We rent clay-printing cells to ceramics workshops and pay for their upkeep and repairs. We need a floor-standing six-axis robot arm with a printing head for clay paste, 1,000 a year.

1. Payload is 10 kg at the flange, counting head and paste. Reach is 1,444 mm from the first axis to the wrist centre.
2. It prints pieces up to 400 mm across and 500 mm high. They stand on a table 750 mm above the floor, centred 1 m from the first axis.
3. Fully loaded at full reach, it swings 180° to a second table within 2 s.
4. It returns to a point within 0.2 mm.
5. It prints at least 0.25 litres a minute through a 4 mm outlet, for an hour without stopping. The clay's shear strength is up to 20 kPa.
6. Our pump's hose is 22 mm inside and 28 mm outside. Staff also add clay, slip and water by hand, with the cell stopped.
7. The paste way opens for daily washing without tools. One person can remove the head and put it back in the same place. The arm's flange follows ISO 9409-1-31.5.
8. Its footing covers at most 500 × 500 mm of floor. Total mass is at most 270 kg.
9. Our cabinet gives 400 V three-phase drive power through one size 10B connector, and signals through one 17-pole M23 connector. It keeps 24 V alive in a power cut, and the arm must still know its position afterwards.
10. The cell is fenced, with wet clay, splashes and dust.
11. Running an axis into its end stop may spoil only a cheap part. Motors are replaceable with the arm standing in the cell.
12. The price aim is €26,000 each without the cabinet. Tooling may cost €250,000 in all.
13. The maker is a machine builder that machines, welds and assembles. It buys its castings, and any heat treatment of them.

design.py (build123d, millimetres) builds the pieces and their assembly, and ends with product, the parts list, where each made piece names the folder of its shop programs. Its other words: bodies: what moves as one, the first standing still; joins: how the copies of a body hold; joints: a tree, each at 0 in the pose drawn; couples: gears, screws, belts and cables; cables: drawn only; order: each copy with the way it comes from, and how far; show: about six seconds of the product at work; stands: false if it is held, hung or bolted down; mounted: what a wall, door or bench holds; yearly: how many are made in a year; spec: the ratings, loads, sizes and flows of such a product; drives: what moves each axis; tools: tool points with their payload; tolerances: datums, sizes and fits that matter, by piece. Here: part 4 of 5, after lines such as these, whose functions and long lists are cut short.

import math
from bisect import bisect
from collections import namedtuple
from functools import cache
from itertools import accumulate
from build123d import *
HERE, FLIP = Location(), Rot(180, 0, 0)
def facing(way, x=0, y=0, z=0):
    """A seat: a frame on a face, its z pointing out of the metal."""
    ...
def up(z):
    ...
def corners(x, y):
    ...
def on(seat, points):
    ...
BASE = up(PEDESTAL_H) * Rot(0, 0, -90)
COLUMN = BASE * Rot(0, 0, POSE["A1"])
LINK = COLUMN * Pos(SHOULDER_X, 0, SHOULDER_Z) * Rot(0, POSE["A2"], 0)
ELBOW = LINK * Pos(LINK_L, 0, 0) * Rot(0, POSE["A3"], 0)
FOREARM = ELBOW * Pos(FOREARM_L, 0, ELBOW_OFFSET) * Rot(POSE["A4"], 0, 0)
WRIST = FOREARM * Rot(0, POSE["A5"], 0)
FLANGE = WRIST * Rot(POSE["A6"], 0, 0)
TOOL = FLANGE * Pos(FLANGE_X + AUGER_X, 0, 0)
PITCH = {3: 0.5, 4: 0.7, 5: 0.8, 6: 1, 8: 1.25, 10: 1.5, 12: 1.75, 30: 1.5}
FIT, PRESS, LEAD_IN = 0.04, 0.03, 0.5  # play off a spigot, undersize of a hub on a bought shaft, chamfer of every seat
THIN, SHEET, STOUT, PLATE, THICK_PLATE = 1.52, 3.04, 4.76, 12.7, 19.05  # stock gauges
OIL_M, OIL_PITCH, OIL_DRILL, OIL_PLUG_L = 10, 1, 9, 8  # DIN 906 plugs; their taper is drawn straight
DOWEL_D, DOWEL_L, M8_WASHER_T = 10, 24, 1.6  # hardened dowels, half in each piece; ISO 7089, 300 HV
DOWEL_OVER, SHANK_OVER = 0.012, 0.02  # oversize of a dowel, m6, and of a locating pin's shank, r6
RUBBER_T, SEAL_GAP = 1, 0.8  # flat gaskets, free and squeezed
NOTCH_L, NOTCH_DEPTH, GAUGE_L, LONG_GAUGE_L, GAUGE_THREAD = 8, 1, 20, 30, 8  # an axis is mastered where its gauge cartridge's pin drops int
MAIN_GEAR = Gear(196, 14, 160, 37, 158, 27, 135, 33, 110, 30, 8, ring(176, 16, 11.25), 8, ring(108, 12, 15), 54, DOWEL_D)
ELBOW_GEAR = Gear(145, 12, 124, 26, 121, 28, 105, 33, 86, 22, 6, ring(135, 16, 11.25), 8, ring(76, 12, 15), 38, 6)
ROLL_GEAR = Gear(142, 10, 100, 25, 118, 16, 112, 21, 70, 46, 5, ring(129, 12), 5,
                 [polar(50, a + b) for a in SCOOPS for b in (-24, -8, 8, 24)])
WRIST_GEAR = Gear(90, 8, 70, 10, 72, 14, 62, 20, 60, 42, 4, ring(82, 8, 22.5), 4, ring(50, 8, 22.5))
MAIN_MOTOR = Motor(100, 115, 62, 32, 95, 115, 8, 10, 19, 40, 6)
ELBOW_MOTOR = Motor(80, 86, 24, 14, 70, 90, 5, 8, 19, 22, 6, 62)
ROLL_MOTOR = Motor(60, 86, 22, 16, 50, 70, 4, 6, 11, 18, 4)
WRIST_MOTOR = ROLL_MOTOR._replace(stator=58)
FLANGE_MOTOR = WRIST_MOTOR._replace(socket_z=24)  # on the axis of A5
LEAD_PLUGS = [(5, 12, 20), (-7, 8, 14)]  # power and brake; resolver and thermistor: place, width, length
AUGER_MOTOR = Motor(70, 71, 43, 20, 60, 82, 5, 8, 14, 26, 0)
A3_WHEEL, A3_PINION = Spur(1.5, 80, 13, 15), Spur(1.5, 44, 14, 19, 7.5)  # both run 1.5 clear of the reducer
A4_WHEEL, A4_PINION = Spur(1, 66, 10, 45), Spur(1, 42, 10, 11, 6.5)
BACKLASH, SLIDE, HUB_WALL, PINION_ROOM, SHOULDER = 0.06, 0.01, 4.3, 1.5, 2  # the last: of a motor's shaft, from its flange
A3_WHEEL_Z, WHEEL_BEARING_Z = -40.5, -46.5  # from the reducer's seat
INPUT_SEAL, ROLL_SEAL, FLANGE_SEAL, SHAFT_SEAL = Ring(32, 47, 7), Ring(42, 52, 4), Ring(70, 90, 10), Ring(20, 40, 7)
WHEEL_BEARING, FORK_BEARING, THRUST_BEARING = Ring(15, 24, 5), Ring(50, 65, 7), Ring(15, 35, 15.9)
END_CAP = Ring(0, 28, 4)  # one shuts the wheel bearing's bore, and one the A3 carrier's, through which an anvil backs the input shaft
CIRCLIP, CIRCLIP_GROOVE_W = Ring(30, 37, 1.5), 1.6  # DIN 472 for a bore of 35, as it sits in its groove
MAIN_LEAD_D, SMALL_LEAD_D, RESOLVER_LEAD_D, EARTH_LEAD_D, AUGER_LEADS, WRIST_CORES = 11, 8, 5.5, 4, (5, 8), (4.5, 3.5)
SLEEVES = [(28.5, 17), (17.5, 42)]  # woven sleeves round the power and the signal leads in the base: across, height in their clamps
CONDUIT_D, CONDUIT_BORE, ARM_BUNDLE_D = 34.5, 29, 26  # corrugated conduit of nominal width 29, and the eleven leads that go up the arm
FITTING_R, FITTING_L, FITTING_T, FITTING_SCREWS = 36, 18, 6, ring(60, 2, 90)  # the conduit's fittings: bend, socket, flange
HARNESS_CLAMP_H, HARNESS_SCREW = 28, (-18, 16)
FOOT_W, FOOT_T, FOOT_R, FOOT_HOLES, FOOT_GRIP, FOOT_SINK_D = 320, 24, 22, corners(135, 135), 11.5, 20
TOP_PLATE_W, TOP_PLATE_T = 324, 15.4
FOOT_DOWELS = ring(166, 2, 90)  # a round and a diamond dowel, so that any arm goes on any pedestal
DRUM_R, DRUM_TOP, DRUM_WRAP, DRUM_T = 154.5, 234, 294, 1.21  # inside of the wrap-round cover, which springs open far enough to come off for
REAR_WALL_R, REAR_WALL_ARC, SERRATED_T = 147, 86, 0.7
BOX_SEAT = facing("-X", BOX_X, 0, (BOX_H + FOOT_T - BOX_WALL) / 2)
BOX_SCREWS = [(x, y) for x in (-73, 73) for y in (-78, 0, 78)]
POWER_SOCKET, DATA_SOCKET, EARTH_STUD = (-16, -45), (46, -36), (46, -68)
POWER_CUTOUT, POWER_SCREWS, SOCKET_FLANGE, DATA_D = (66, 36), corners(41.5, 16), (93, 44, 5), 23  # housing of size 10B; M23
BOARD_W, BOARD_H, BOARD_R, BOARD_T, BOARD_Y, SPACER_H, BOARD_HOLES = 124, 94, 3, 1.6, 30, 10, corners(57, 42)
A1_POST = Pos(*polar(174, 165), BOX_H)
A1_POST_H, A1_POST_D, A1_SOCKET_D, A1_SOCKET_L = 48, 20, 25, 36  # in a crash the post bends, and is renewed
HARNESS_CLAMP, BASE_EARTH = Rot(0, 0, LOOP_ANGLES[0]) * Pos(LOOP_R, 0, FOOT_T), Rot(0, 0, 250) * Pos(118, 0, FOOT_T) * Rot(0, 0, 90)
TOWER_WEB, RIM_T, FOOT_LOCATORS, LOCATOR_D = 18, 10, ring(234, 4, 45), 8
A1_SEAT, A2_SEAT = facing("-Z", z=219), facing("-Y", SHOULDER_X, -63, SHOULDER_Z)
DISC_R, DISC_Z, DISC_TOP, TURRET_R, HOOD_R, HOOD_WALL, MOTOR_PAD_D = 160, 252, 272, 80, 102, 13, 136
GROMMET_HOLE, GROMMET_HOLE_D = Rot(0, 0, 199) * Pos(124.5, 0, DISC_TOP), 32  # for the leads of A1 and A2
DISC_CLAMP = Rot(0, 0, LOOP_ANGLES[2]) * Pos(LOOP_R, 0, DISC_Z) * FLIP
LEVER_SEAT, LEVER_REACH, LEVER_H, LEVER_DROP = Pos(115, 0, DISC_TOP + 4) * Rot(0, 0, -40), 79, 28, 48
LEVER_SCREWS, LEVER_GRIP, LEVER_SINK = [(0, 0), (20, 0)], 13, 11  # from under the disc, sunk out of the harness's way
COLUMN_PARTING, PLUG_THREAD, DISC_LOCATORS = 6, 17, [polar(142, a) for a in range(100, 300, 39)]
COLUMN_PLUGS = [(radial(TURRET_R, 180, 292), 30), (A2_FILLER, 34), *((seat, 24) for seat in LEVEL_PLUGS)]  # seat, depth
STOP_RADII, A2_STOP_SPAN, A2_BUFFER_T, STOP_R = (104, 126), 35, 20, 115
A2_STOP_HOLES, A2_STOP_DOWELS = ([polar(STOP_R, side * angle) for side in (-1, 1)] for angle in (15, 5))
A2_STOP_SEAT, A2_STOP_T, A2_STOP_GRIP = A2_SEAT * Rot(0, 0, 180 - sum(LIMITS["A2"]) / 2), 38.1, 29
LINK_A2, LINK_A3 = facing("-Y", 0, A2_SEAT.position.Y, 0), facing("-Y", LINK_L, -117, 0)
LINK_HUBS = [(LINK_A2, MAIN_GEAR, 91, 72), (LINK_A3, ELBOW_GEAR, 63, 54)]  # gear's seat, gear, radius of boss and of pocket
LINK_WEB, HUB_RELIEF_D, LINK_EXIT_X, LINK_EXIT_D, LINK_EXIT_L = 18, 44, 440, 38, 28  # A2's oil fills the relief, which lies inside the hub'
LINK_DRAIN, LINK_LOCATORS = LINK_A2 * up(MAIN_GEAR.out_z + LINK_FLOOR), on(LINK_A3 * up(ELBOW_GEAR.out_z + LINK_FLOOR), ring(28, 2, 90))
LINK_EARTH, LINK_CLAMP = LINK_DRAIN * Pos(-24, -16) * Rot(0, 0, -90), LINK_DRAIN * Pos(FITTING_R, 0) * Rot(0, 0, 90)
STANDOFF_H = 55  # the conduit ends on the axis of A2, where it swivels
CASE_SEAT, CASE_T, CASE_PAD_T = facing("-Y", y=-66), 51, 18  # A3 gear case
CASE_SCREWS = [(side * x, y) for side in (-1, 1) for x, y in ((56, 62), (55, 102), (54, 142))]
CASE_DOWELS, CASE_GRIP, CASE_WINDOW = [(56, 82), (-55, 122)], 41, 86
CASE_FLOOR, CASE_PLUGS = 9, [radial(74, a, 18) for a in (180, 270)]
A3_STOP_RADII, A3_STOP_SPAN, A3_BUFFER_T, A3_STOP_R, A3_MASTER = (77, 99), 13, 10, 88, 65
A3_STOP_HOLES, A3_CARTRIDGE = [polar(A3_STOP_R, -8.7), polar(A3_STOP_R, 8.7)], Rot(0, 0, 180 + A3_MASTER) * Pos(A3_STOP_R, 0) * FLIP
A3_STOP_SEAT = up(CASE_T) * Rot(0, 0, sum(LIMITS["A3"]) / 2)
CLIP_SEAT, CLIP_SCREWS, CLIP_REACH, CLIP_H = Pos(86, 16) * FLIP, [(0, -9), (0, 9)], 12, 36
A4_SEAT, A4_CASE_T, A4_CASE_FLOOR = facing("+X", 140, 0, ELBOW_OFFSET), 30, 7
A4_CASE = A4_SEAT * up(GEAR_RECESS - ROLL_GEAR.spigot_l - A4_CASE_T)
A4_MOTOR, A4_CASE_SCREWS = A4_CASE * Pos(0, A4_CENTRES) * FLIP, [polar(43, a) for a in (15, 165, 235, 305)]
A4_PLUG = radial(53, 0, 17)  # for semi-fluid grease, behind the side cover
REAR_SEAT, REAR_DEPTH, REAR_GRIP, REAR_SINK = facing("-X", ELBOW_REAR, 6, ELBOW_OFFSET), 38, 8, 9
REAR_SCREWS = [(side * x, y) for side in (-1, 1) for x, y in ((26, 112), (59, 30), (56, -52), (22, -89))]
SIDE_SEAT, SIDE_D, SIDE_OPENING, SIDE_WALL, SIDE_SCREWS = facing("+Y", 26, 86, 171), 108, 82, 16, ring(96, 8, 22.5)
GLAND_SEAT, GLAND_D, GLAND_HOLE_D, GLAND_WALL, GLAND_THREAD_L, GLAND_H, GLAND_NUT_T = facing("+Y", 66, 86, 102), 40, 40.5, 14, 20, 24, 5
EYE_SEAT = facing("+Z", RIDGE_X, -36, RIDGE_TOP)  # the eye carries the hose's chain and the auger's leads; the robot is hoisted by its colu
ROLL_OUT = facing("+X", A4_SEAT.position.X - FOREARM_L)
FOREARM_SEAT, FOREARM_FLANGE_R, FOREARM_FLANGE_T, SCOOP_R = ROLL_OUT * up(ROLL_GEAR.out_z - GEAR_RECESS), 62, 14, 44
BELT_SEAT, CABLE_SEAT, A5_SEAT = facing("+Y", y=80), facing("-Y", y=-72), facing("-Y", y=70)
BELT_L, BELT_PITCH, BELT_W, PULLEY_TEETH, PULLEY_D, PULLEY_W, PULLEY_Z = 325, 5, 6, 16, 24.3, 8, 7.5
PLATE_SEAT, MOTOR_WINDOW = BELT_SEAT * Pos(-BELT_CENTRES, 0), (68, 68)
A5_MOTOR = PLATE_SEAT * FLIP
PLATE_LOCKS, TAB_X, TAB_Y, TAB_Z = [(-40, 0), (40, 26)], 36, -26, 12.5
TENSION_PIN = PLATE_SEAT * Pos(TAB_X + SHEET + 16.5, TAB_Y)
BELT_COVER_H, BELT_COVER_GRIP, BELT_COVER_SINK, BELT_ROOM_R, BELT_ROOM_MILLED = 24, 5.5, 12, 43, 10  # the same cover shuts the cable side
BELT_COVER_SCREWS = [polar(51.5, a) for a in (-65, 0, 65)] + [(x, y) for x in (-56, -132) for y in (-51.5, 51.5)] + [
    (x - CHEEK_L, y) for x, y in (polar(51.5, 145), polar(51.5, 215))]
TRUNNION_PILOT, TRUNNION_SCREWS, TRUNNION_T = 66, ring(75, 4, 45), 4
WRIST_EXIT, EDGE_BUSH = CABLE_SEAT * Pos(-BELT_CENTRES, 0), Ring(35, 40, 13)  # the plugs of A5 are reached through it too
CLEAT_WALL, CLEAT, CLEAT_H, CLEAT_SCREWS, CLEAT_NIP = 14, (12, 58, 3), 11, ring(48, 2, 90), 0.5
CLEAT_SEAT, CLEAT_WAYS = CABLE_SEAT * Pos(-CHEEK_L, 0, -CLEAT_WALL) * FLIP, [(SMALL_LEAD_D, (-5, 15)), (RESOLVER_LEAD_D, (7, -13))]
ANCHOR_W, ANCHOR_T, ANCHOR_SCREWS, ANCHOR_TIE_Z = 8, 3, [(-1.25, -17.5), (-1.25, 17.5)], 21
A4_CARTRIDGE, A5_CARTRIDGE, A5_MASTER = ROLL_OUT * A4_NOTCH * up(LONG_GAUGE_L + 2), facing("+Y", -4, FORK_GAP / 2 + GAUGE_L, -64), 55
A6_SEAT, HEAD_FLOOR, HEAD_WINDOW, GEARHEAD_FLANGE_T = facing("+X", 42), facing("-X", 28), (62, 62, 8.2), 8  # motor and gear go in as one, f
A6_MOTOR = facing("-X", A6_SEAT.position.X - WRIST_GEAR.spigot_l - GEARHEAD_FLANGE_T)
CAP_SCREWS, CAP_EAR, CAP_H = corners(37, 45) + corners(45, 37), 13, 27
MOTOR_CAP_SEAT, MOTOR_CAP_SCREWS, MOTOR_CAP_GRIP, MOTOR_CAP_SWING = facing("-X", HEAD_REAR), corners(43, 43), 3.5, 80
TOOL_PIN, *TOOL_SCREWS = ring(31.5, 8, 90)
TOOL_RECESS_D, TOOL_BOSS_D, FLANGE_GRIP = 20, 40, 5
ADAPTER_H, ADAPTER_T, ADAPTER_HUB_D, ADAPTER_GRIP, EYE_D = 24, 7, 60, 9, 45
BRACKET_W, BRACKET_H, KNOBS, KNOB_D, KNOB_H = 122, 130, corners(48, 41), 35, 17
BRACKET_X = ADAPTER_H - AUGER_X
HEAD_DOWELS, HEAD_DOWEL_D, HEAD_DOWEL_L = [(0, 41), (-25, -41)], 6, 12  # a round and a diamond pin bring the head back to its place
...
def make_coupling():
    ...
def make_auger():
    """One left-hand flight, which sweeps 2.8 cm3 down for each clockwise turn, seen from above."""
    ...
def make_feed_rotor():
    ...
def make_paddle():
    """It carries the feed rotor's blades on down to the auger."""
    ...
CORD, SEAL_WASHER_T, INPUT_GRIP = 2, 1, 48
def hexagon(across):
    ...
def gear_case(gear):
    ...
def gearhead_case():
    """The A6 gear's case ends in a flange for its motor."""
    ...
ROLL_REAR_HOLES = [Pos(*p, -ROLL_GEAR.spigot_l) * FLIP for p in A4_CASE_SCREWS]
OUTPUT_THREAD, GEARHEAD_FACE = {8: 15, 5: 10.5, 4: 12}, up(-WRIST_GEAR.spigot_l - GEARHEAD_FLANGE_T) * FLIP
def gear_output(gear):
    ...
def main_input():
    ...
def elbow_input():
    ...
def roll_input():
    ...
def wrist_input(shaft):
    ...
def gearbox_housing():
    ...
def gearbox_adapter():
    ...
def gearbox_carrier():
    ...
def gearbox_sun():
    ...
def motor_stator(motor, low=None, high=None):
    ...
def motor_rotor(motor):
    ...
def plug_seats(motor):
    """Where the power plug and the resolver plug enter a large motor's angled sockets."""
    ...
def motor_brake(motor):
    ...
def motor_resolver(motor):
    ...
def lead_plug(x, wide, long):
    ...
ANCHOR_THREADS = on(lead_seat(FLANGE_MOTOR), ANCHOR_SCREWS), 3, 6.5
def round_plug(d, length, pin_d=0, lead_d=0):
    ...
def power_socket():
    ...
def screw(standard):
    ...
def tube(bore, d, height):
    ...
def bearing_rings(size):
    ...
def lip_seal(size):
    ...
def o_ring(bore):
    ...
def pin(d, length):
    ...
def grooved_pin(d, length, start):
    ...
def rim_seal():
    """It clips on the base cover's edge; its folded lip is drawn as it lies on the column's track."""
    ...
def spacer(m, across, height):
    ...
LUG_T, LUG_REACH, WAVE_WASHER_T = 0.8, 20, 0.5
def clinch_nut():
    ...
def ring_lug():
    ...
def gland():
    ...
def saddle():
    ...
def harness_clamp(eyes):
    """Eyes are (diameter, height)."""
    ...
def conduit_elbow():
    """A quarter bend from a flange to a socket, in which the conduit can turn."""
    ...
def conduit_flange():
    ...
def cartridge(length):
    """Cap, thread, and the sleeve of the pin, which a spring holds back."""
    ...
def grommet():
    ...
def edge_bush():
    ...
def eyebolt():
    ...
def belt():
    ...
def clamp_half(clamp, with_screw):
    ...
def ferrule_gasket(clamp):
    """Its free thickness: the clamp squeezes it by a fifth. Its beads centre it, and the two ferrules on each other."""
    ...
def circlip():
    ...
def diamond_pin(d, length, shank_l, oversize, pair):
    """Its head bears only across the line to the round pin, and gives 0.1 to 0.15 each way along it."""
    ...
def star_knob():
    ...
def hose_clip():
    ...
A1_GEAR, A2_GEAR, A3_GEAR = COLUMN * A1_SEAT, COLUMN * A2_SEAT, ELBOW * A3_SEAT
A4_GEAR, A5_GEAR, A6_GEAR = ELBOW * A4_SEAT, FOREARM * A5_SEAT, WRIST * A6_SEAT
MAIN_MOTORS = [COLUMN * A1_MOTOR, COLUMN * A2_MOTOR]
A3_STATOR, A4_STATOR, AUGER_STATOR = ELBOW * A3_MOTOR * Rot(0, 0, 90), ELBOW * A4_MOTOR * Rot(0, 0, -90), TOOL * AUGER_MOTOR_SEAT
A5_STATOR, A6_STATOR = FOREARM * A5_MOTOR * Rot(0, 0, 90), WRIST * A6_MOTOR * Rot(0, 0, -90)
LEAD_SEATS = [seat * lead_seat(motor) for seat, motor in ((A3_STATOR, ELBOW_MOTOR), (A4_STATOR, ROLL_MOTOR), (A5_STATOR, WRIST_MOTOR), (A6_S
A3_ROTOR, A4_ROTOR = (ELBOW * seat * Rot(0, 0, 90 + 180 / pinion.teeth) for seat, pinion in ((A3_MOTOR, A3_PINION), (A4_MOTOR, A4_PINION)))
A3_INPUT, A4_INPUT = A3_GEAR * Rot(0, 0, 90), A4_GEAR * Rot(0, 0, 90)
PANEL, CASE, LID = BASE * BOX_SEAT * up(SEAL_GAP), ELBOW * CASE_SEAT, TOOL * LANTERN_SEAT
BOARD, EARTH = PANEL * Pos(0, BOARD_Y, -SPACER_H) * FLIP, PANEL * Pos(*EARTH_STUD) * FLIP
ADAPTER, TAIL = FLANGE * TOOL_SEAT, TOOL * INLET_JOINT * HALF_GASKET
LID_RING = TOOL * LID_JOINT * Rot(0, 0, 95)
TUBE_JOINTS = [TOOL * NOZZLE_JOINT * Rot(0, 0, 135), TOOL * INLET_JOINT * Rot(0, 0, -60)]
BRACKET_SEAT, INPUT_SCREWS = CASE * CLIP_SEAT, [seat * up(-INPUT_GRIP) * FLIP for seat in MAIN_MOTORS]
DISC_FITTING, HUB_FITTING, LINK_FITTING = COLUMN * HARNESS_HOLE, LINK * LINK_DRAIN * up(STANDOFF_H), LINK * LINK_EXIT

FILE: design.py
BELT_SIDE, CABLE_SIDE = FOREARM * BELT_SEAT, FOREARM * CABLE_SEAT
BELT_COVER_SEATS = [seat for side in (BELT_SIDE, CABLE_SIDE) for seat in on(side * up(BELT_COVER_GRIP), BELT_COVER_SCREWS)]
A3_PINION_END, A4_PINION_END = (rotor * up(-pinion_end(gear)) for rotor, gear in ((A3_ROTOR, A3_PINION), (A4_ROTOR, A4_PINION)))
EARTH_LUGS, SQUEEZED = [EARTH, LINK * LINK_EARTH, BASE * BASE_EARTH], up((SEAL_GAP - RUBBER_T) / 2)
A2_WASHERS, A3_WASHERS = (on(LINK * seat * up(gear.out_z + LINK_WEB), gear.out_holes) for seat, gear, _, _ in LINK_HUBS)
DOWELS = [BASE * Pos(*FOOT_DOWELS[0]), output_dowel(BASE * A1_SEAT, MAIN_GEAR), output_dowel(LINK * LINK_A2, MAIN_GEAR),
          *on(COLUMN * A2_STOP_SEAT, A2_STOP_DOWELS), CASE * A3_STOP_DOWEL_HOLE[0][0]]


def buffers(seat, radius, span, thickness, height):
    return placed(flat_part(outline(corners(11, thickness / 2)), height), [seat * Rot(0, 0, side * span) * Pos(radius, side * thickness / 2) for side in (-1, 1)])


# Sets of screws: standard, body, and the faces that their heads bear on
SCREWS = {
    "foot": ("ISO4762 M12x25", "base", on(BASE * up(FOOT_GRIP), FOOT_HOLES)),
    "base cover": ("ISO7380 M6x10", "base", [BASE * seat * up(DRUM_T + SERRATED_T) for seat in COVER_SEATS]),
    "panel": ("ISO4762 M5x16", "base", on(PANEL * up(STOUT), BOX_SCREWS)),
    "socket": ("ISO4762 M4x10", "base", on(PANEL * up(STOUT + SOCKET_FLANGE[2]), SOCKET_HOLES)),
    "board": ("ISO4762 M3x8", "base", on(BOARD * up(BOARD_T), BOARD_HOLES)),
    "harness clamp": ("ISO4762 M6x16", "base", on(BASE * HARNESS_CLAMP * up(4), [HARNESS_SCREW])),
    "base earth": ("ISO4762 M6x12", "base", [BASE * BASE_EARTH * up(LUG_T + WAVE_WASHER_T)]),
    "A1 drain": ("DIN906 M10x8", "base", [BASE * A1_DRAIN * up(-0.5)]),
    "A1 output": ("ISO4762 M8x30", "base", on(BASE * A1_SEAT * up(MAIN_GEAR.out_z + TOWER_WEB), MAIN_GEAR.out_holes)),
    "A1 case": ("ISO4762 M8x30", "column", on(A1_GEAR * up(MAIN_GEAR.flange_t), MAIN_GEAR.case_holes)),
    "A2 case": ("ISO4762 M8x30", "column", on(A2_GEAR * up(MAIN_GEAR.flange_t), MAIN_GEAR.case_holes)),
    "A1 motor": ("ISO4762 M8x20", "column", on(MAIN_MOTORS[0] * up(MAIN_MOTOR.flange_t), motor_holes(MAIN_MOTOR))),
    "A2 motor": ("ISO4762 M8x20", "column", on(MAIN_MOTORS[1] * up(MAIN_MOTOR.flange_t), motor_holes(MAIN_MOTOR))),
    "A1 input": ("ISO4762 M6x20", "A1 rotor", [INPUT_SCREWS[0] * up(SEAL_WASHER_T)]),
    "A2 input": ("ISO4762 M6x20", "A2 rotor", [INPUT_SCREWS[1] * up(SEAL_WASHER_T)]),
    "lever": ("ISO4762 M10x25", "column", on(COLUMN * LEVER_SEAT * up(-LEVER_GRIP) * FLIP, LEVER_SCREWS)),
    "column plugs": ("DIN906 M10x8", "column", [COLUMN * seat * up(-0.5) for seat, _ in COLUMN_PLUGS]),
    "disc clamp": ("ISO4762 M6x16", "column", on(COLUMN * DISC_CLAMP * up(4), [HARNESS_SCREW])),
    "disc fitting": ("ISO4762 M6x16", "column", on(DISC_FITTING * up(FITTING_T), FITTING_SCREWS)),
    "A2 stop": ("ISO4762 M8x45", "column", on(COLUMN * A2_STOP_SEAT * up(A2_STOP_GRIP), A2_STOP_HOLES)),
    "A2 output": ("ISO4762 M8x30", "link", [seat * up(M8_WASHER_T) for seat in A2_WASHERS]),
    "A2 drain": ("DIN906 M10x8", "link", [LINK * LINK_DRAIN]),
    "link earth": ("ISO4762 M6x12", "link", [LINK * LINK_EARTH * up(LUG_T + WAVE_WASHER_T)]),
    "link clamp": ("ISO4762 M6x16", "link", on(LINK * LINK_CLAMP * up(4), [HARNESS_SCREW])),
    "hub fitting": ("ISO4762 M6x16", "link", on(HUB_FITTING * up(FITTING_T), FITTING_SCREWS)),
    "link fitting": ("ISO4762 M6x16", "link", on(LINK_FITTING * up(FITTING_T), FITTING_SCREWS)),
    "A3 output": ("ISO4762 M8x30", "link", [seat * up(M8_WASHER_T) for seat in A3_WASHERS]),
    "A3 case": ("ISO4762 M6x25", "elbow", on(A3_GEAR * up(ELBOW_GEAR.flange_t), ELBOW_GEAR.case_holes)),
    "A3 stop": ("ISO4762 M6x25", "elbow", on(CASE * A3_STOP_SEAT * up(PLATE), A3_STOP_HOLES)),
    "A3 motor": ("ISO4762 M5x20", "elbow", on(A3_STATOR * up(ELBOW_MOTOR.flange_t), motor_holes(ELBOW_MOTOR))),
    "A3 pinion": ("ISO4762 M6x16", "A3 rotor", [A3_PINION_END * FLIP * up(2)]),
    "A4 pinion": ("ISO4762 M4x10", "A4 rotor", [A4_PINION_END * FLIP * up(1.5)]),
    "A3 plugs": ("DIN906 M10x8", "elbow", [CASE * seat * up(-0.2) for seat in CASE_PLUGS]),
    "gear case": ("ISO4762 M8x55", "elbow", on(CASE * up(CASE_GRIP), CASE_SCREWS)),
    "cable bracket": ("ISO4762 M5x12", "elbow", on(BRACKET_SEAT * up(SHEET), CLIP_SCREWS)),
    "saddle": ("ISO4762 M3x8", "elbow", on(BRACKET_SEAT * SADDLE_SEAT * up(SADDLE_T), SADDLE_SCREWS)),
    "A4 case": ("ISO4762 M5x20", "elbow", on(A4_GEAR * up(ROLL_GEAR.flange_t), ROLL_GEAR.case_holes)),
    "A4 drive": ("ISO4762 M4x35", "elbow", [ELBOW * A4_CASE * Pos(*p) * FLIP for p in A4_CASE_SCREWS]),
    "A4 plug": ("DIN906 M10x8", "elbow", [ELBOW * A4_CASE * A4_PLUG * up(-0.3)]),
    "A4 motor": ("ISO4762 M4x14", "elbow", on(A4_STATOR * up(ROLL_MOTOR.flange_t), motor_holes(ROLL_MOTOR))),
    "rear cover": ("ISO4762 M4x16", "elbow", on(ELBOW * REAR_SEAT * up(SEAL_GAP + REAR_GRIP), REAR_SCREWS)),
    "side cover": ("ISO7380 M4x12", "elbow", on(ELBOW * SIDE_SEAT * up(SEAL_GAP + SHEET), SIDE_SCREWS)),
    "A4 output": ("ISO4762 M5x20", "forearm", on(FOREARM * FOREARM_SEAT * up(FOREARM_FLANGE_T), ROLL_GEAR.out_holes)),
    "A5 case": ("ISO4762 M4x16", "forearm", on(A5_GEAR * FLIP, WRIST_GEAR.case_holes)),
    "A5 motor": ("ISO4762 M4x12", "forearm", on(A5_STATOR * up(WRIST_MOTOR.flange_t), motor_holes(WRIST_MOTOR))),
    "plate lock": ("ISO4762 M3x8", "forearm", on(FOREARM * PLATE_SEAT * up(SHEET), PLATE_LOCKS)),
    "belt tension": ("ISO4762 M4x16", "forearm", [FOREARM * PLATE_SEAT * TENSION_SEAT * up(2)]),
    "cleat": ("ISO4762 M4x20", "forearm", on(FOREARM * CLEAT_SEAT * up(CLEAT_H), CLEAT_SCREWS)),
    "trunnion": ("ISO4762 M4x12", "forearm", on(FOREARM * CABLE_SEAT * up(TRUNNION_T), TRUNNION_SCREWS)),
    "belt cover": ("ISO4762 M4x14", "forearm", [seat * up(WAVE_WASHER_T) for seat in BELT_COVER_SEATS]),
    "A5 output": ("ISO4762 M4x20", "wrist", on(WRIST * HEAD_DRIVEN * up(-HEAD_WALL) * FLIP, WRIST_GEAR.out_holes)),
    "A6 case": ("ISO4762 M4x16", "wrist", on(A6_GEAR * up(WRIST_GEAR.flange_t), WRIST_GEAR.case_holes)),
    "A6 motor": ("ISO4762 M4x12", "wrist", on(A6_STATOR * up(FLANGE_MOTOR.flange_t), motor_holes(FLANGE_MOTOR))),
    "anchor": ("ISO4762 M3x8", "wrist", on(LEAD_SEATS[3] * up(ANCHOR_T), ANCHOR_SCREWS)),
    "front cap": ("ISO4762 M4x20", "wrist", on(A6_GEAR * up(CAP_EAR), CAP_SCREWS)),
    "motor cap": ("ISO4762 M4x12", "wrist", on(WRIST * MOTOR_CAP_SEAT * up(SEAL_GAP + MOTOR_CAP_GRIP), MOTOR_CAP_SCREWS)),
    "A6 output": ("ISO4762 M4x14", "tool", on(ADAPTER * up(FLANGE_GRIP - FLANGE_L), WRIST_GEAR.out_holes)),
    "adapter": ("ISO4762 M5x16", "tool", on(ADAPTER * up(ADAPTER_GRIP), TOOL_SCREWS)),
    "knobs": ("ISO4017 M6x35", "tool", on(ADAPTER * up(ADAPTER_H - ADAPTER_T) * FLIP, KNOBS)),
    "gearbox": ("ISO4762 M5x25", "tool", on(TOOL * GEARBOX_SEAT * up(GEARBOX_FLANGE_T), motor_holes(AUGER_MOTOR))),
    "auger motor": ("ISO4762 M5x16", "tool", on(AUGER_STATOR * up(AUGER_MOTOR.flange_t), motor_holes(AUGER_MOTOR))),
    "coupling": ("ISO4026 M5x6", "auger", [LID * up(THRUST_TOP) * seat * up(-0.52) for seat in COUPLING_SEATS]),
    "keeper": ("ISO4026 M5x6", "auger", [LID * KEEPER_SEAT * up(-0.35)]),
}
PAINTED_OVER = {"ISO4762 M8x30", "ISO4762 M8x55", "ISO4762 M6x25", "ISO4762 M5x20", "ISO4762 M4x12", "ISO4762 M4x14", "ISO4762 M4x16",
                "ISO4762 M4x20", "ISO7380 M4x12"}


def screws(standard):
    return [seat * screw(standard) for kind, _, seats in SCREWS.values() if kind == standard for seat in seats]


def placed(part, seats):
    return [seat * part for seat in seats]


if __name__ == "__main__":
    fork_bearing, thrust_bearing = bearing_rings(FORK_BEARING), bearing_rings(THRUST_BEARING)
    assembly = Compound(children=[
        HERE * make_floor_plate(),  # Floor plate-1
        up(THICK_PLATE) * make_pedestal_post(),  # Pedestal post-1
        BASE * up(-TOP_PLATE_T) * make_top_plate(),  # Top plate-1
        BASE * make_base_frame(),  # Base frame-1
        BASE * make_base_cover(),  # Base cover-1
        *placed(tube(6.4, 11, SERRATED_T), [BASE * seat * up(DRUM_T) for seat in COVER_SEATS]),  # Serrated washer
        *placed(pin(DOWEL_D + DOWEL_OVER, DOWEL_L), [seat * up(-DOWEL_L / 2) for seat in DOWELS]),  # Dowel
        BASE * Pos(*FOOT_DOWELS[1], -DOWEL_L / 2) * diamond_pin(DOWEL_D, DOWEL_L, DOWEL_L / 2, DOWEL_OVER, FOOT_DOWELS),  # Diamond dowel-1
        BASE * BOX_SEAT * SQUEEZED * make_plate_gasket(),  # Plate gasket-1
        BASE * up(DRUM_TOP) * rim_seal(),  # Rim seal-1
        PANEL * make_connector_plate(),  # Connector plate-1

        PANEL * Pos(*POWER_SOCKET, STOUT) * power_socket(),  # Motor socket-1
        PANEL * Pos(*DATA_SOCKET, STOUT) * lathe_part([(0, -16), (DATA_D / 2, -16), (DATA_D / 2, 0), (14, 0), (14, 3), (11.5, 3), (11.5, 20), (9, 20), (9, 8), (0, 8)]),  # Data socket-1
        PANEL * Pos(*DATA_SOCKET) * FLIP * flat_part(hexagon(27), 4, (DATA_D, [(0, 0)])),  # Data socket nut-1
        EARTH * up(-STOUT) * lathe_part([(0, 0), (3, 0), (3, 15.4), (2.4, 16), (0, 16)]),  # Earth stud-1
        *placed(ring_lug(), EARTH_LUGS),  # Earth lug
        *placed(tube(6.4, 12, WAVE_WASHER_T), [seat * up(LUG_T) for seat in EARTH_LUGS]),  # Earth lock washer
        EARTH * up(LUG_T + WAVE_WASHER_T) * flat_part(hexagon(10), 5.2, (6, [(0, 0)])),  # Earth nut-1
        *placed(spacer(3, 5.5, SPACER_H), [seat * FLIP for seat in on(PANEL, BOARD_POSTS)]),  # Spacer
        BOARD * make_resolver_board(),  # Resolver board-1
        BASE * A1_POST * make_stop_post(),  # Stop post-1
        BASE * A1_POST * up(2) * tube(A1_POST_D - 0.6, 32, 45),  # A1 buffer-1
        *placed(harness_clamp(SLEEVES), [BASE * HARNESS_CLAMP, COLUMN * DISC_CLAMP]),  # Harness clamp
        COLUMN * make_column(),  # Column-1
        DISC_FITTING * conduit_elbow(),  # Conduit elbow-1
        COLUMN * GROMMET_HOLE * grommet(),  # Lead grommet-1
        *placed(pin(LOCATOR_D + 0.08, 8), on(COLUMN * up(DISC_TOP - 7.5), DISC_LOCATORS)),  # Hole plug
        *placed(lathe_part([(0, -6), (3, -6), (3, 0), (5.5, 0), (5, 1.2), (0, 1.2)]), [COLUMN * seat for seat in RIM_THREADS]),  # Blanking plug
        COLUMN * LEVER_SEAT * facing("-Y", y=THICK_PLATE / 2) * make_stop_lever(),  # Stop lever-1
        *placed(gear_case(MAIN_GEAR), [A1_GEAR, A2_GEAR]),  # Main reducer case
        *placed(gear_output(MAIN_GEAR), [BASE * A1_SEAT, LINK * LINK_A2]),  # Main reducer carrier
        *placed(main_input(), MAIN_MOTORS),  # Main reducer input gear
        *placed(o_ring(156), [A1_GEAR * up(-5.65), A2_GEAR * up(-5.65)]),  # Main case O-ring
        *placed(o_ring(88), [seat * up(MAIN_GEAR.out_z - 0.8) for seat in (A1_GEAR, A2_GEAR)]),  # Carrier O-ring
        *placed(tube(6.1, 10, SEAL_WASHER_T), INPUT_SCREWS),  # Sealing washer
        *placed(lip_seal(INPUT_SEAL), [seat * up(-11) for seat in MAIN_MOTORS]),  # Input seal
        *placed(motor_stator(MAIN_MOTOR), MAIN_MOTORS),  # Main motor stator
        *placed(motor_rotor(MAIN_MOTOR), MAIN_MOTORS),  # Main motor rotor
        *placed(motor_brake(MAIN_MOTOR), MAIN_MOTORS),  # Main motor brake
        *placed(motor_resolver(MAIN_MOTOR), MAIN_MOTORS),  # Main motor resolver
        *placed(round_plug(22, 52, 20), [seat * plug_seats(MAIN_MOTOR)[0] for seat in MAIN_MOTORS]),  # Power plug
        *placed(round_plug(16, 36, 13), [seat * plug_seats(MAIN_MOTOR)[1] for seat in MAIN_MOTORS]),  # Resolver plug
        COLUMN * A2_STOP_SEAT * make_a2_stop(),  # A2 stop-1
        *buffers(COLUMN * A2_STOP_SEAT * up(A2_STOP_T - 19), STOP_R, A2_STOP_SPAN, A2_BUFFER_T, 19),  # A2 buffer
        *placed(cartridge(GAUGE_L), [LINK * MARK_LUG, FOREARM * A5_CARTRIDGE]),  # Gauge cartridge
        CASE * A3_CARTRIDGE * cartridge(CASE_T - 1),  # A3 gauge cartridge-1
        *placed(cartridge(LONG_GAUGE_L), [COLUMN * A1_CARTRIDGE, FOREARM * A4_CARTRIDGE]),  # Long gauge cartridge
        LINK * make_link_arm(),  # Link arm-1
        *placed(tube(8.4, 16, M8_WASHER_T), A2_WASHERS + A3_WASHERS),  # Hub washer
        output_dowel(LINK * LINK_A3, ELBOW_GEAR) * up(-DOWEL_L / 2) * pin(ELBOW_GEAR.dowel_d, DOWEL_L),  # A3 dowel-1
        LINK * LINK_CLAMP * harness_clamp([(ARM_BUNDLE_D, HARNESS_CLAMP_H)]),  # Link clamp-1
        *placed(spacer(6, 10, STANDOFF_H), on(LINK * LINK_DRAIN, FITTING_SCREWS)),  # Standoff
        *placed(conduit_flange(), [HUB_FITTING, LINK_FITTING]),  # Conduit flange
        CASE * make_a3_gear_case(),  # A3 gear case-1
        A3_GEAR * gear_case(ELBOW_GEAR),  # A3 reducer case-1
        LINK * LINK_A3 * gear_output(ELBOW_GEAR),  # A3 reducer carrier-1
        A3_INPUT * elbow_input(),  # A3 reducer input shaft-1
        A3_GEAR * up(-5.65) * o_ring(120),  # A3 case O-ring-1
        A3_INPUT * up(A3_WHEEL_Z) * make_a3_wheel(),  # A3 wheel-1
        A3_GEAR * up(WHEEL_BEARING_Z) * tube(WHEEL_BEARING.bore, 17.9, WHEEL_BEARING.width),  # Wheel bearing inner ring-1
        A3_GEAR * up(WHEEL_BEARING_Z) * tube(18.3, WHEEL_BEARING.d, WHEEL_BEARING.width),  # Wheel bearing outer ring-1
        *placed(pin(END_CAP.d + 0.2, END_CAP.width), [CASE, A3_GEAR * up(ELBOW_GEAR.out_z - END_CAP.width)]),  # End cap
        A3_PINION_END * make_a3_pinion(),  # A3 pinion-1
        A3_PINION_END * FLIP * tube(6.6, 24, 2),  # Pinion washer-1
        A3_STATOR * motor_stator(ELBOW_MOTOR),  # Elbow motor stator-1
        A3_ROTOR * motor_rotor(ELBOW_MOTOR),  # Elbow motor rotor-1
        A3_STATOR * motor_brake(ELBOW_MOTOR),  # Elbow motor brake-1
        A3_STATOR * motor_resolver(ELBOW_MOTOR),  # Elbow motor resolver-1
        A3_STATOR * up(0.8) * o_ring(72),  # Elbow motor O-ring-1
        CASE * A3_STOP_SEAT * make_a3_stop(),  # A3 stop-1
        *buffers(CASE * A3_STOP_SEAT, A3_STOP_R, A3_STOP_SPAN, A3_BUFFER_T, PLATE),  # A3 buffer
        *placed(pin(6, 20), on(CASE * up(-10), CASE_DOWELS)),  # Case dowel
        BRACKET_SEAT * make_cable_bracket(),  # Cable bracket-1
        BRACKET_SEAT * SADDLE_SEAT * saddle(),  # Cable saddle-1
        ELBOW * make_elbow_housing(),  # Elbow housing-1
        ELBOW * REAR_SEAT * SQUEEZED * make_rear_gasket(),  # Rear gasket-1
        ELBOW * REAR_SEAT * up(SEAL_GAP) * make_rear_cover(),  # Rear cover-1
        ELBOW * SIDE_SEAT * SQUEEZED * make_side_gasket(),  # Side gasket-1
        ELBOW * SIDE_SEAT * up(SEAL_GAP) * make_side_cover(),  # Side cover-1
        ELBOW * GLAND_SEAT * gland(),  # Cable gland-1
        ELBOW * GLAND_SEAT * up(-GLAND_WALL) * FLIP * flat_part(hexagon(46) & disc(50), GLAND_NUT_T, (GLAND_D, [(0, 0)])),  # Gland nut-1
        ELBOW * EYE_SEAT * eyebolt(),  # Eyebolt-1
        A4_GEAR * gear_case(ROLL_GEAR),  # A4 circular spline-1
        FOREARM * ROLL_OUT * gear_output(ROLL_GEAR),  # A4 flexspline-1
        A4_INPUT * roll_input(),  # A4 wave generator-1
        ELBOW * A4_CASE * make_a4_gear_case(),  # A4 gear case-1
        ELBOW * A4_CASE * make_cable_sleeve(),  # Cable sleeve-1
        A4_INPUT * up(-44) * make_a4_wheel(),  # A4 wheel-1
        A4_PINION_END * make_a4_pinion(),  # A4 pinion-1
        A4_PINION_END * FLIP * tube(4.3, 15, 1.5),  # A4 pinion washer-1
        ELBOW * A4_CASE * up(A4_CASE_FLOOR - ROLL_SEAL.width) * lip_seal(ROLL_SEAL),  # A4 input seal-1
        A4_GEAR * up(0.8 - ROLL_GEAR.spigot_l) * o_ring(74),  # A4 case O-ring-1
        A4_STATOR * up(0.8) * o_ring(52),  # A4 motor O-ring-1
        A4_STATOR * motor_stator(ROLL_MOTOR),  # Roll motor stator-1
        A4_ROTOR * motor_rotor(ROLL_MOTOR),  # Roll motor rotor-1
        A4_STATOR * motor_brake(ROLL_MOTOR),  # Roll motor brake-1
        A4_STATOR * motor_resolver(ROLL_MOTOR),  # Roll motor resolver-1
        A5_STATOR * motor_stator(WRIST_MOTOR),  # Wrist motor stator-1
        FOREARM * A5_MOTOR * motor_rotor(WRIST_MOTOR),  # Wrist motor rotor-1
        A5_STATOR * motor_brake(WRIST_MOTOR),  # Wrist motor brake-1
        A5_STATOR * motor_resolver(WRIST_MOTOR),  # Wrist motor resolver-1
        A6_STATOR * motor_stator(FLANGE_MOTOR),  # Flange motor stator-1
        WRIST * A6_MOTOR * Rot(0, 0, 180) * motor_rotor(FLANGE_MOTOR),  # Flange motor rotor-1
        A6_STATOR * motor_brake(FLANGE_MOTOR),  # Flange motor brake-1
        A6_STATOR * motor_resolver(FLANGE_MOTOR),  # Flange motor resolver-1
        *placed(lead_plug(*LEAD_PLUGS[0]), LEAD_SEATS),  # Small power plug
        *placed(lead_plug(*LEAD_PLUGS[1]), LEAD_SEATS),  # Small signal plug
        FOREARM * make_forearm(),  # Forearm-1
        A5_GEAR * gear_case(WRIST_GEAR),  # A5 circular spline-1
        WRIST * A5_SEAT * gear_output(WRIST_GEAR),  # A5 flexspline-1
        A5_GEAR * wrist_input(shaft=True),  # A5 wave generator-1
        FOREARM * PLATE_SEAT * make_motor_plate(),  # Motor plate-1
        *placed(clinch_nut(), [FOREARM * PLATE_SEAT * seat for seat in CLINCH_SEATS]),  # Clinch nut
        FOREARM * TENSION_PIN * up(-8) * pin(5, 24),  # Tension pin-1
        *placed(make_pulley(), [FOREARM * BELT_SEAT * up(PULLEY_Z), FOREARM * PLATE_SEAT * up(PULLEY_Z + PULLEY_W) * FLIP]),  # Pulley
        FOREARM * PLATE_SEAT * up(SHOULDER) * make_pulley_spacer(),  # Pulley spacer-1
        FOREARM * BELT_SEAT * up(PULLEY_Z + 1) * belt(),  # Toothed belt-1
        *placed(make_belt_gasket(), [BELT_SIDE, CABLE_SIDE]),  # Belt gasket
        *placed(make_belt_cover(), [BELT_SIDE, CABLE_SIDE]),  # Belt cover
        *placed(tube(4.3, 9, WAVE_WASHER_T), BELT_COVER_SEATS),  # Cover lock washer
        FOREARM * CABLE_SEAT * FLIP * make_trunnion(),  # Trunnion-1
        *placed(edge_bush(), [FOREARM * WRIST_EXIT, CABLE_SIDE * up(TRUNNION_T)]),  # Edge bush
        FOREARM * CLEAT_SEAT * make_lead_cleat(),  # Lead cleat-1
        LEAD_SEATS[3] * make_lead_anchor(),  # Lead anchor-1
        WRIST * HEAD_CARRIED * FLIP * fork_bearing[0],  # Fork bearing inner ring-1
        WRIST * HEAD_CARRIED * FLIP * fork_bearing[1],  # Fork bearing outer ring-1
        WRIST * make_wrist_head(),  # Wrist head-1
        WRIST * MOTOR_CAP_SEAT * SQUEEZED * make_cap_gasket(),  # Cap gasket-1
        WRIST * MOTOR_CAP_SEAT * up(SEAL_GAP) * make_motor_cap(),  # Motor cap-1
        A6_GEAR * gearhead_case(),  # A6 circular spline-1
        FLANGE * A6_SEAT * gear_output(WRIST_GEAR),  # A6 flexspline-1
        A6_GEAR * wrist_input(shaft=False),  # A6 wave generator-1
        A6_GEAR * make_front_cap(),  # Front cap-1
        A6_GEAR * up(CAP_H - FLANGE_SEAL.width) * lip_seal(FLANGE_SEAL),  # Flange seal-1
        ADAPTER * make_tool_flange(),  # Tool flange-1
        ADAPTER * Pos(*TOOL_PIN, -6) * pin(5, 12),  # Flange dowel-1
        ADAPTER * make_adapter(),  # Adapter-1
        ADAPTER * Pos(*HEAD_DOWELS[0], ADAPTER_H - ADAPTER_T) * pin(HEAD_DOWEL_D, HEAD_DOWEL_L),  # Head dowel-1
        ADAPTER * Pos(*HEAD_DOWELS[1], ADAPTER_H - ADAPTER_T) * diamond_pin(HEAD_DOWEL_D, HEAD_DOWEL_L, ADAPTER_T, SHANK_OVER, HEAD_DOWELS),  # Diamond pin-1
        *placed(star_knob(), on(ADAPTER * up(ADAPTER_H + SHEET), KNOBS)),  # Star knob
        ADAPTER * up(ADAPTER_H) * make_hopper_bracket(),  # Hopper bracket-1
        TOOL * facing("-Y", BRACKET_X + SHEET, SHEET / 2, SHEET - BRACKET_H / 2) * make_gusset(),  # Gusset-1
        TOOL * make_hopper_cone(),  # Hopper cone-1
        TOOL * LID_JOINT * FLIP * HALF_GASKET * make_hopper_ferrule(),  # Hopper ferrule-1
        TOOL * up(NECK_Z) * make_hopper_neck(),  # Hopper neck-1
        TOOL * INLET_SEAT * make_inlet_tube(),  # Inlet tube-1
        TOOL * INLET_JOINT * FLIP * HALF_GASKET * make_inlet_ferrule(),  # Inlet ferrule-1
        TOOL * STUB_SEAT * make_side_stub(),  # Side stub-1
        TOOL * CHUTE_SEAT * make_chute(),  # Chute-1
        TAIL * make_hose_tail(),  # Hose tail-1
        TAIL * up(12) * tube(22, HOSE_D, HOSE_END_L),  # Hose end-1
        *placed(hose_clip(), [TAIL * up(z) * Rot(0, 0, a) for z, a in zip(HOSE_CLIPS, (60, 110))]),  # Hose clip
        TOOL * NOZZLE_JOINT * HALF_GASKET * make_barrel(),  # Barrel-1
        TOOL * NOZZLE_JOINT * FLIP * HALF_GASKET * make_nozzle(),  # Nozzle-1
        *placed(make_fine_nozzle(), on(BASE * up(FOOT_T), SPARE_NOZZLES)),  # Fine nozzle
        *placed(ferrule_gasket(TUBE_CLAMP), TUBE_JOINTS),  # Tube gasket
        *placed(clamp_half(TUBE_CLAMP, False), TUBE_JOINTS),  # Tube clamp half
        *placed(clamp_half(TUBE_CLAMP, True), TUBE_JOINTS),  # Tube clamp wing
        TOOL * LID_JOINT * ferrule_gasket(LID_CLAMP),  # Lid gasket-1
        LID_RING * clamp_half(LID_CLAMP, False),  # Lid clamp half-1
        LID_RING * clamp_half(LID_CLAMP, True),  # Lid clamp wing-1
        LID * make_coupling_housing(),  # Coupling housing-1
        LID * up(LID_TOP + 0.5) * tube(LANTERN_D - 0.2, LANTERN_D + 2 * BAND_T, BAND_TOP - LID_TOP - 0.5),  # Coupling band-1
        LID * PEG_HOLE[0][0] * up(-PEG_DEPTH) * grooved_pin(PEG_D, PEG_L, LEAD_IN),  # Lid peg-1
        LID * up(THRUST_Z) * thrust_bearing[0],  # Thrust bearing inner ring-1
        LID * up(THRUST_Z) * thrust_bearing[1],  # Thrust bearing outer ring-1
        LID * up(THRUST_Z - CIRCLIP.width) * circlip(),  # Circlip-1
        LID * up(SHAFT_SEAL_Z) * lip_seal(SHAFT_SEAL),  # Shaft seal-1
        LID * make_drive_shaft(),  # Drive shaft-1
        LID * KEY_SEAT * flat_part(key_outline(), 5),  # Shaft key-1
        LID * up(THRUST_TOP) * make_coupling(),  # Coupling-1
        TOOL * make_feed_rotor(),  # Feed rotor-1
        TOOL * make_paddle(),  # Paddle-1
        TOOL * up(SCREW_Z) * make_auger(),  # Auger-1
        *placed(grooved_pin(CROSS_PIN_D, CROSS_PIN_L, CROSS_PIN_L / 4), [LID * seat * up((CROSS_PIN_L - SHAFT_D) / 2) * FLIP for seat in ROTOR_PINS]),  # Paddle pin
        TOOL * GEARBOX_SEAT * gearbox_housing(),  # Gearbox housing-1
        TOOL * GEARBOX_SEAT * up(GEARBOX_STACK[0]) * tube(56, 70, GEARBOX_STACK[1]),  # Gearbox ring-1
        AUGER_STATOR * gearbox_adapter(),  # Gearbox adapter-1
        TOOL * GEARBOX_SEAT * gearbox_carrier(),  # Gearbox carrier-1
        AUGER_STATOR * gearbox_sun(),  # Gearbox sun-1
        AUGER_STATOR * motor_stator(AUGER_MOTOR, high=AUGER_SHIELD),  # Auger motor shield-1
        AUGER_STATOR * motor_stator(AUGER_MOTOR, low=AUGER_SHIELD),  # Auger motor stator-1
        AUGER_STATOR * motor_rotor(AUGER_MOTOR),  # Auger motor rotor-1
        AUGER_STATOR * motor_brake(AUGER_MOTOR),  # Auger motor brake-1
        AUGER_STATOR * motor_resolver(AUGER_MOTOR),  # Auger motor encoder-1
        TOOL * PLUG_SEATS[0] * round_plug(PLUG_D, PLUG_L, lead_d=AUGER_LEADS[0]),  # Auger signal plug-1
        TOOL * PLUG_SEATS[1] * round_plug(PLUG_D, PLUG_L, lead_d=AUGER_LEADS[1]),  # Auger power plug-1
        *screws("ISO4762 M3x8"),  # Cap screw M3x8
        *screws("ISO4762 M4x10"),  # Cap screw M4x10, thread lock
        *screws("ISO4762 M4x12"),  # Cap screw M4x12
        *screws("ISO4762 M4x14"),  # Cap screw M4x14
        *screws("ISO4762 M4x16"),  # Cap screw M4x16
        *screws("ISO4762 M4x20"),  # Cap screw M4x20
        *screws("ISO4762 M4x35"),  # Cap screw M4x35
        *screws("ISO4762 M5x12"),  # Cap screw M5x12, thread lock
        *screws("ISO4762 M5x16"),  # Cap screw M5x16
        *screws("ISO4762 M5x20"),  # Cap screw M5x20
        *screws("ISO4762 M5x25"),  # Cap screw M5x25
        *screws("ISO4762 M6x12"),  # Cap screw M6x12
        *screws("ISO4762 M6x16"),  # Cap screw M6x16, thread lock
        *screws("ISO4762 M6x20"),  # Cap screw M6x20, thread lock
        *screws("ISO4762 M6x25"),  # Cap screw M6x25
        *screws("ISO4762 M8x20"),  # Cap screw M8x20
        *screws("ISO4762 M8x30"),  # Cap screw M8x30
        *screws("ISO4762 M8x45"),  # Cap screw M8x45
        *screws("ISO4762 M8x55"),  # Cap screw M8x55
        *screws("ISO4762 M10x25"),  # Cap screw M10x25
        *screws("ISO4762 M12x25"),  # Cap screw M12x25
        *screws("ISO4017 M6x35"),  # Hexagon screw M6x35
        *screws("ISO7380 M4x12"),  # Button screw M4x12
        *screws("ISO7380 M6x10"),  # Button screw M6x10
        *screws("ISO4026 M5x6"),  # Set screw M5x6, thread lock
        *screws("DIN906 M10x8"),  # Oil plug M10x8
    ])


# ---- Parts list
ORANGE, BLACK, BRIGHT = "#f4610f paint", "#1d1a1c paint", "stainless steel"
STEEL, IRON, CAST_ALU, ALU, INOX = "mild steel S235", "ductile iron", "aluminium A356", "aluminium 6061-T6", "stainless steel 304"
GEAR_STEEL = "case-hardening steel 16MnCr5"

MADE = {
    (STEEL, BLACK): ["Floor plate", "Top plate", "Base cover", "Connector plate"],
    (STEEL, "#4a474d paint"): ["Pedestal post"],
    (IRON, BLACK): ["Base frame"],  # EN-GJS-500-7: it outlasts the stop post
    (IRON, ORANGE): ["Column"],  # EN-GJS-500-7
    ("FR4", "green plastic"): ["Resolver board"],
    (STEEL, "blackened steel"): ["A2 stop"],
    ("alloy steel 42CrMo4", "blackened steel"): ["Stop post", "Stop lever"],
    (STEEL, ORANGE): ["A3 stop"],
    (STEEL, "zinc steel"): ["Cable bracket", "Motor plate"],
    (CAST_ALU, ORANGE): ["Link arm", "Elbow housing", "Rear cover", "Forearm", "Belt cover", "A3 gear case", "Wrist head"],  # the foundry delivers them solution treated and aged, T6
    (ALU, ORANGE): ["Side cover", "Front cap"],
    (ALU, "aluminium"): ["A4 gear case", "Pulley", "Pulley spacer", "Adapter", "Coupling housing"],
    (GEAR_STEEL, "steel"): ["A3 wheel", "A3 pinion", "A4 wheel", "A4 pinion"],
    ("steel C45", "blackened steel"): ["Trunnion", "Tool flange", "Coupling"],
    ("acetal (POM)", "white plastic"): ["Cable sleeve"],
    ("foam", "#d8560e rubber"): ["Belt gasket"],
    ("rubber NBR", "#d8560e rubber"): ["Plate gasket", "Rear gasket", "Side gasket", "Cap gasket"],
    ("PC-ABS V0", "#f4610f plastic"): ["Motor cap"],
    ("PP-GF30", "#ecd021 plastic"): ["Feed rotor", "Paddle"],
    ("PA12", "black plastic"): ["Lead cleat", "Lead anchor"],
    (INOX, BRIGHT): ["Hopper bracket", "Gusset", "Hopper cone", "Hopper ferrule", "Hopper neck", "Inlet tube", "Inlet ferrule", "Side stub",
                     "Chute", "Hose tail", "Barrel", "Nozzle", "Fine nozzle", "Drive shaft"],
    ("stainless steel 420", BRIGHT): ["Auger"],
}


def point(seat, *offset):
    return [round(v, 3) for v in (seat * Pos(*offset or (0, 0, 0))).position]


def way(seat, *direction):
    return [round(v, 6) for v in (seat * Pos(*direction or (0, 0, 1))).position - seat.position]


def threads(seats, m, depth, male=False, pitch=None):
    return [{"male": male, "d": m, "pitch": pitch or PITCH[m], "from": point(seat), "to": point(seat, 0, 0, -depth)} for seat in seats]


def bought(name, finish, grams=None, material="steel", tapped_holes=None):
    entry = {"bought": name, "finish": finish, "material": material, "grams": grams, "threads": tapped_holes}
    return {key: value for key, value in entry.items() if value}


def servo(label, name, motor, grams, finish="#4b4850 paint"):
    shaft_end = threads([up(-motor.shaft_l) * FLIP], motor.end_m, 16) if motor.end_m else None
    return {f"{label} {part}": bought(name, "steel" if part == "rotor" else finish, g, tapped_holes=shaft_end if part == "rotor" else None)
            for part, g in zip(("stator", "rotor", "brake", "resolver"), grams)}


def reducer(parts, name, gear, grams, finish=ORANGE):
    holes = (threads(ROLL_REAR_HOLES, 4, 15) if gear is ROLL_GEAR else None,
             threads(on(up(gear.out_z), gear.out_holes), gear.out_m, OUTPUT_THREAD[gear.out_m]), None)
    return {part: bought(name, look, g, tapped_holes=h) for part, look, g, h in zip(parts, (finish, "steel", "steel"), grams, holes)}


def wave_parts(axis):
    return [f"{axis} {part}" for part in ("circular spline", "flexspline", "wave generator")]


def screw_name(standard):
    kind, size = standard.split()
    head = {"ISO4762": "Cap screw", "ISO4017": "Hexagon screw", "ISO7380": "Button screw", "ISO4026": "Set screw", "DIN906": "Oil plug"}[kind]
    return f"{head} {size}" + (", thread lock" if size in ("M4x10", "M5x6", "M5x12", "M6x16", "M6x20") else "")  # those that spin, or are short


GEARBOX = "planetary gearbox size 70, 20:1, 40 N m, keyed shaft 15"
AUGER_SERVO = "AC servo motor 400 W 1.3 N m 3000 rpm, flange 70, with encoder and 24 V brake 1.5 N m"
WRIST_SERVO = "AC servo motor 200 W 0.64 N m, 6000 rpm at most, with PTC thermal protector, shaft seal, resolver and 24 V brake 1.3 N m"
NBR, EPDM, PU = "rubber NBR", "rubber EPDM", "TPU"
PIECES = {
    **{name: {"folder": name.lower().replace(" ", "_"), "material": material, "finish": finish}
       for (material, finish), names in MADE.items() for name in names},
    **{screw_name(kind): {"bought": kind, "finish": ORANGE if kind in PAINTED_OVER else "zinc steel"} for kind, _, _ in SCREWS.values()},
    **servo("Main motor", "AC servo motor 2 kW 6.4 N m, 4500 rpm at most, with PTC thermal protector, resolver and 24 V brake 9 N m", MAIN_MOTOR, (4200, 1500, 1500, 400)),
    **servo("Elbow motor", "AC servo motor 1 kW 3.2 N m, 5000 rpm at most, with PTC thermal protector, shaft seal, resolver and 24 V brake 4 N m", ELBOW_MOTOR, (2150, 850, 520, 150)),
    **servo("Roll motor", "AC servo motor 400 W 1.27 N m, 6000 rpm at most, with PTC thermal protector, shaft seal, resolver and 24 V brake 1.3 N m", ROLL_MOTOR, (960, 380, 290, 100)),
    **servo("Wrist motor", WRIST_SERVO + ", rear sockets", WRIST_MOTOR, (650, 260, 290, 100)),
    **servo("Flange motor", WRIST_SERVO + ", side sockets", FLANGE_MOTOR, (650, 260, 290, 100)),
    **reducer(["Main reducer case", "Main reducer carrier", "Main reducer input gear"],
              "cycloidal reducer size 60, 121:1, 600 N m, with angular contact main bearings and oil seal", MAIN_GEAR, (5700, 5450, 450)),
    **reducer(["A3 reducer case", "A3 reducer carrier", "A3 reducer input shaft"],
              "cycloidal reducer size 25, 57:1, 245 N m, with angular contact main bearings and oil seal", ELBOW_GEAR, (2550, 2950, 180)),
    **reducer(wave_parts("A4"), "sealed hollow strain wave gear size 32, 50:1, with crossed roller bearing for 580 N m", ROLL_GEAR, (1600, 1100, 350)),
    **reducer(wave_parts("A5"), "strain wave gear size 20, 100:1, with crossed roller bearing and input shaft", WRIST_GEAR, (360, 330, 120), "steel"),
    **reducer(wave_parts("A6"), "strain wave gearhead size 20, 50:1, with crossed roller bearing and motor flange", WRIST_GEAR, (420, 330, 100), "steel"),
    "Gearbox housing": bought(GEARBOX, BLACK, 300),
    "Gearbox ring": bought(GEARBOX, "#dcbd92 paint", 350),
    "Gearbox adapter": bought(GEARBOX, BLACK, 350, tapped_holes=threads(on(HERE, motor_holes(AUGER_MOTOR)), 5, 12)),
    "Gearbox carrier": bought(GEARBOX, "steel", 450),
    "Gearbox sun": bought(GEARBOX, "steel", 100),
    **{f"Auger motor {part}": bought(AUGER_SERVO, finish, grams) for part, finish, grams in (
        ("shield", "aluminium", 200), ("stator", BLACK, 650), ("rotor", "steel", 350), ("brake", "aluminium", 450), ("encoder", BLACK, 80))},
    **{f"{label} bearing {part} ring": bought(name, "steel") for part in ("inner", "outer") for label, name in (
        ("Wheel", "BEARING 6802"), ("Fork", "ball bearing 6810-2RS 50 x 65 x 7"), ("Thrust", "double-row angular contact ball bearing 3202-2RS 15 x 35 x 15.9"))},
    **{label: bought(f"radial lip seal {size.bore} x {size.d} x {size.width}", "black rubber", material=NBR) for label, size in (
        ("Input seal", INPUT_SEAL), ("A4 input seal", ROLL_SEAL), ("Flange seal", FLANGE_SEAL), ("Shaft seal", SHAFT_SEAL))},
    **{f"{label} O-ring": bought(f"ORING {bore}x{CORD}", "black rubber", material=NBR) for label, bore in (
        ("Main case", 156), ("Carrier", 88), ("A3 case", 120), ("Elbow motor", 72), ("A4 case", 74), ("A4 motor", 52))},
    **{f"{label} clamp {part}": bought(f"hinged ferrule clamp {clamp.ferrule_d} with wing screw", BRIGHT, material=INOX)
       for label, clamp in (("Lid", LID_CLAMP), ("Tube", TUBE_CLAMP)) for part in ("half", "wing")},
    **{name: {"bought": f"ISO2338 {size}"} for name, size in (("Case dowel", "6x20"), ("A3 dowel", "6x24"), ("Tension pin", "5x24"), ("Flange dowel", "5x12"))},
    "Lid peg": bought("half-length grooved pin ISO 8741 8 x 18", BRIGHT, material=INOX),
    "Paddle pin": bought("centre-grooved pin ISO 8743 6 x 26", BRIGHT, material=INOX),
    "Head dowel": bought("ISO2338 6x12", BRIGHT, material=INOX),
    "Diamond pin": bought("ground diamond locating pin 6 x 12, shank r6", BRIGHT, material=INOX),
    "Circlip": bought("circlip DIN 472 35 x 1.5", "blackened steel", material="spring steel") | {"flexible": True},
    "Dowel": bought("hardened dowel ISO 8734 10 m6 x 24", "steel"),
    "Diamond dowel": bought("hardened dowel ISO 8734 10 m6 x 24, with one half ground to a diamond head f7", "steel"),
    "Hub washer": {"bought": "ISO7089 M8", "finish": ORANGE},
    "Serrated washer": bought("serrated lock washer DIN 6798 A 6.4", "zinc steel"),  # it bites through the paint, and earths the cover
    "Hole plug": bought("push-in plug 8, flush", ORANGE, material="PA6"),
    "Blanking plug": bought("screw plug M6", "white plastic", material="PA6", tapped_holes=threads([HERE], 6, 6, True)),
    "Rim seal": bought("clip-on edge seal with folded lip", "black rubber", material=EPDM),
    "Motor socket": bought("heavy-duty modular connector size 10B, 400 V, 6 poles 16 A, 24 poles 10 A + earth, keyed", "grey paint", 250, "aluminium"),
    "Data socket": bought("M23 panel socket, 17 poles, keyed", "nickel", 50, "brass", threads([HERE], DATA_D, 16, True, 1)),
    "Data socket nut": bought("lock nut M23x1", "nickel", 8, "brass", threads([up(4)], DATA_D, 4, pitch=1)),
    **{f"Earth {part}": {"bought": size} for part, size in (("stud", "STUD M6x16"), ("lock washer", "DIN137 M6"), ("nut", "ISO4032 M6"))},
    "Earth lug": bought("ring cable lug M6, 2.5 mm2", "tin", 2, "copper"),
    "Spacer": bought("hexagon spacer M3 x 10, male-female", "brass", 2, "brass", threads([HERE], 3, 4, True) + threads([up(SPACER_H)], 3, 8)),
    "A1 buffer": bought("polyurethane buffer sleeve 19.4 x 32 x 45", "black rubber", material=PU),
    "A2 buffer": bought("polyurethane buffer pad 22 x 19 x 20", "black rubber", material=PU),
    "A3 buffer": bought("polyurethane buffer pad 22 x 13 x 10", "black rubber", material=PU),
    "Power plug": bought("M23 motor plug, 6 poles, 630 V 28 A, keyed", "nickel", 90, "brass"),
    "Resolver plug": bought("M17 signal plug, 8 poles, keyed", "nickel", 40, "brass"),
    "Small power plug": bought("latching motor plug, 6 poles at 5.08, 630 V 12 A, keyed", "black plastic", 6, "PBT-GF30 V0"),
    "Small signal plug": bought("latching screened signal plug, 8 poles, keyed", "black plastic", 4, "PBT-GF30 V0"),
    **{name: bought(f"mastering gauge cartridge M6 x {length}, with sprung pin and cap", "nickel", tapped_holes=threads([HERE], 6, 6, True))
       for name, length in (("Gauge cartridge", GAUGE_L), ("A3 gauge cartridge", CASE_T - 1), ("Long gauge cartridge", LONG_GAUGE_L))},
    "Harness clamp": bought("hinged twin cable clamp 28 + 17 on a foot", "aluminium", 35, "aluminium"),
    "Link clamp": bought("hinged cable clamp 26 on a foot", "aluminium", 30, "aluminium"),
    "Standoff": bought("hexagon spacer M6 x 55, male-female", "zinc steel", 36, "steel", threads([HERE], 6, 10, True) + threads([up(STANDOFF_H)], 6, 14)),
    "Conduit flange": bought("split swivel conduit flange, nominal width 29", "black plastic", material="PA6"),
    "Conduit elbow": bought("split 90 degree swivel conduit elbow with flange, nominal width 29, sealed", "black plastic", material="PA6"),
    "Lead grommet": bought("slit push-in cable grommet 32 for 2 x 11 and 2 x 5.5", "black rubber", material=EPDM),
    "Edge bush": bought("push-in open grommet 35 x 40", "black rubber", material=EPDM),
    "Cable saddle": bought("two-piece swivel conduit saddle, nominal width 29", "black plastic", 10, "PA6"),
    "Cable gland": bought("split cable gland M40x1.5, long thread, with slit insert for 4 x 8 and 4 x 5.5", "nickel", 140, "brass",
                          threads([HERE], GLAND_D, GLAND_THREAD_L, True, 1.5)),
    "Gland nut": bought("lock nut M40x1.5", "nickel", 22, "brass", threads([up(GLAND_NUT_T)], GLAND_D, GLAND_NUT_T, pitch=1.5)),
    "End cap": bought("rubber-covered sealing cap 28 x 4", "black rubber", material=NBR),
    "Eyebolt": bought("eyebolt DIN 580 M8", "zinc steel", 60, tapped_holes=threads([HERE], 8, 13, True)),
    "Sealing washer": bought("bonded sealing washer M6, 10 x 1", "zinc steel"),
    "Pinion washer": bought("shaft-end washer 6.6 x 24 x 2", "steel"),
    "A4 pinion washer": bought("shaft-end washer 4.3 x 15 x 1.5", "steel"),
    "Toothed belt": bought("toothed belt 325-5M-6, 65 teeth", "black rubber", 8, "rubber CR"),
    "Coupling band": bought("soft rubber sleeve, bore 66, wall 1.5, 69 long", "black rubber", material=EPDM) | {"flexible": True},  # drawn as stretched on the housing
    "Star knob": bought("star knob 35, tapped through M6", "black plastic", 14, "PA6-GF30", threads([up(KNOB_H)], 6, KNOB_H)),
    "Hose end": bought("wire-wound clear hose 22 x 28", "#b9b0d0 plastic", 12, "TPU"),  # the end of the feed hose, one length with it
    "Hose clip": bought("worm-drive hose clip 20-32", BRIGHT, 18, INOX),
    "Tube gasket": bought("beaded ferrule gasket DIN 32676, 50.5", "white rubber", material=EPDM),
    "Lid gasket": bought("beaded ferrule gasket DIN 32676, 130", "white rubber", material=EPDM),
    "Shaft key": bought("parallel key DIN 6885 A 5x5x20", "steel"),
    "Auger signal plug": bought("M17 in-line plug and socket, 8 poles, keyed", "nickel", 80, "brass"),
    "Auger power plug": bought("M17 in-line plug and socket, 8 poles, 400 V 14 A, keyed", "nickel", 90, "brass"),
    "Clinch nut": {"bought": "CLINCH M4"},
    "Cover lock washer": {"bought": "DIN137 M4", "finish": ORANGE},
}
PIECES["Oil plug M10x8"] = bought("taper screw plug DIN 906 M10x1, with thread sealant", "zinc steel",
                                  tapped_holes=threads([HERE], OIL_M, OIL_PLUG_L, True, OIL_PITCH))
PIECES["Cap screw M8x30"]["bought"] += " 12.9"  # tightened to 37 N m, 23 kN each
PIECES["Flange motor stator"]["threads"] = threads(*ANCHOR_THREADS)
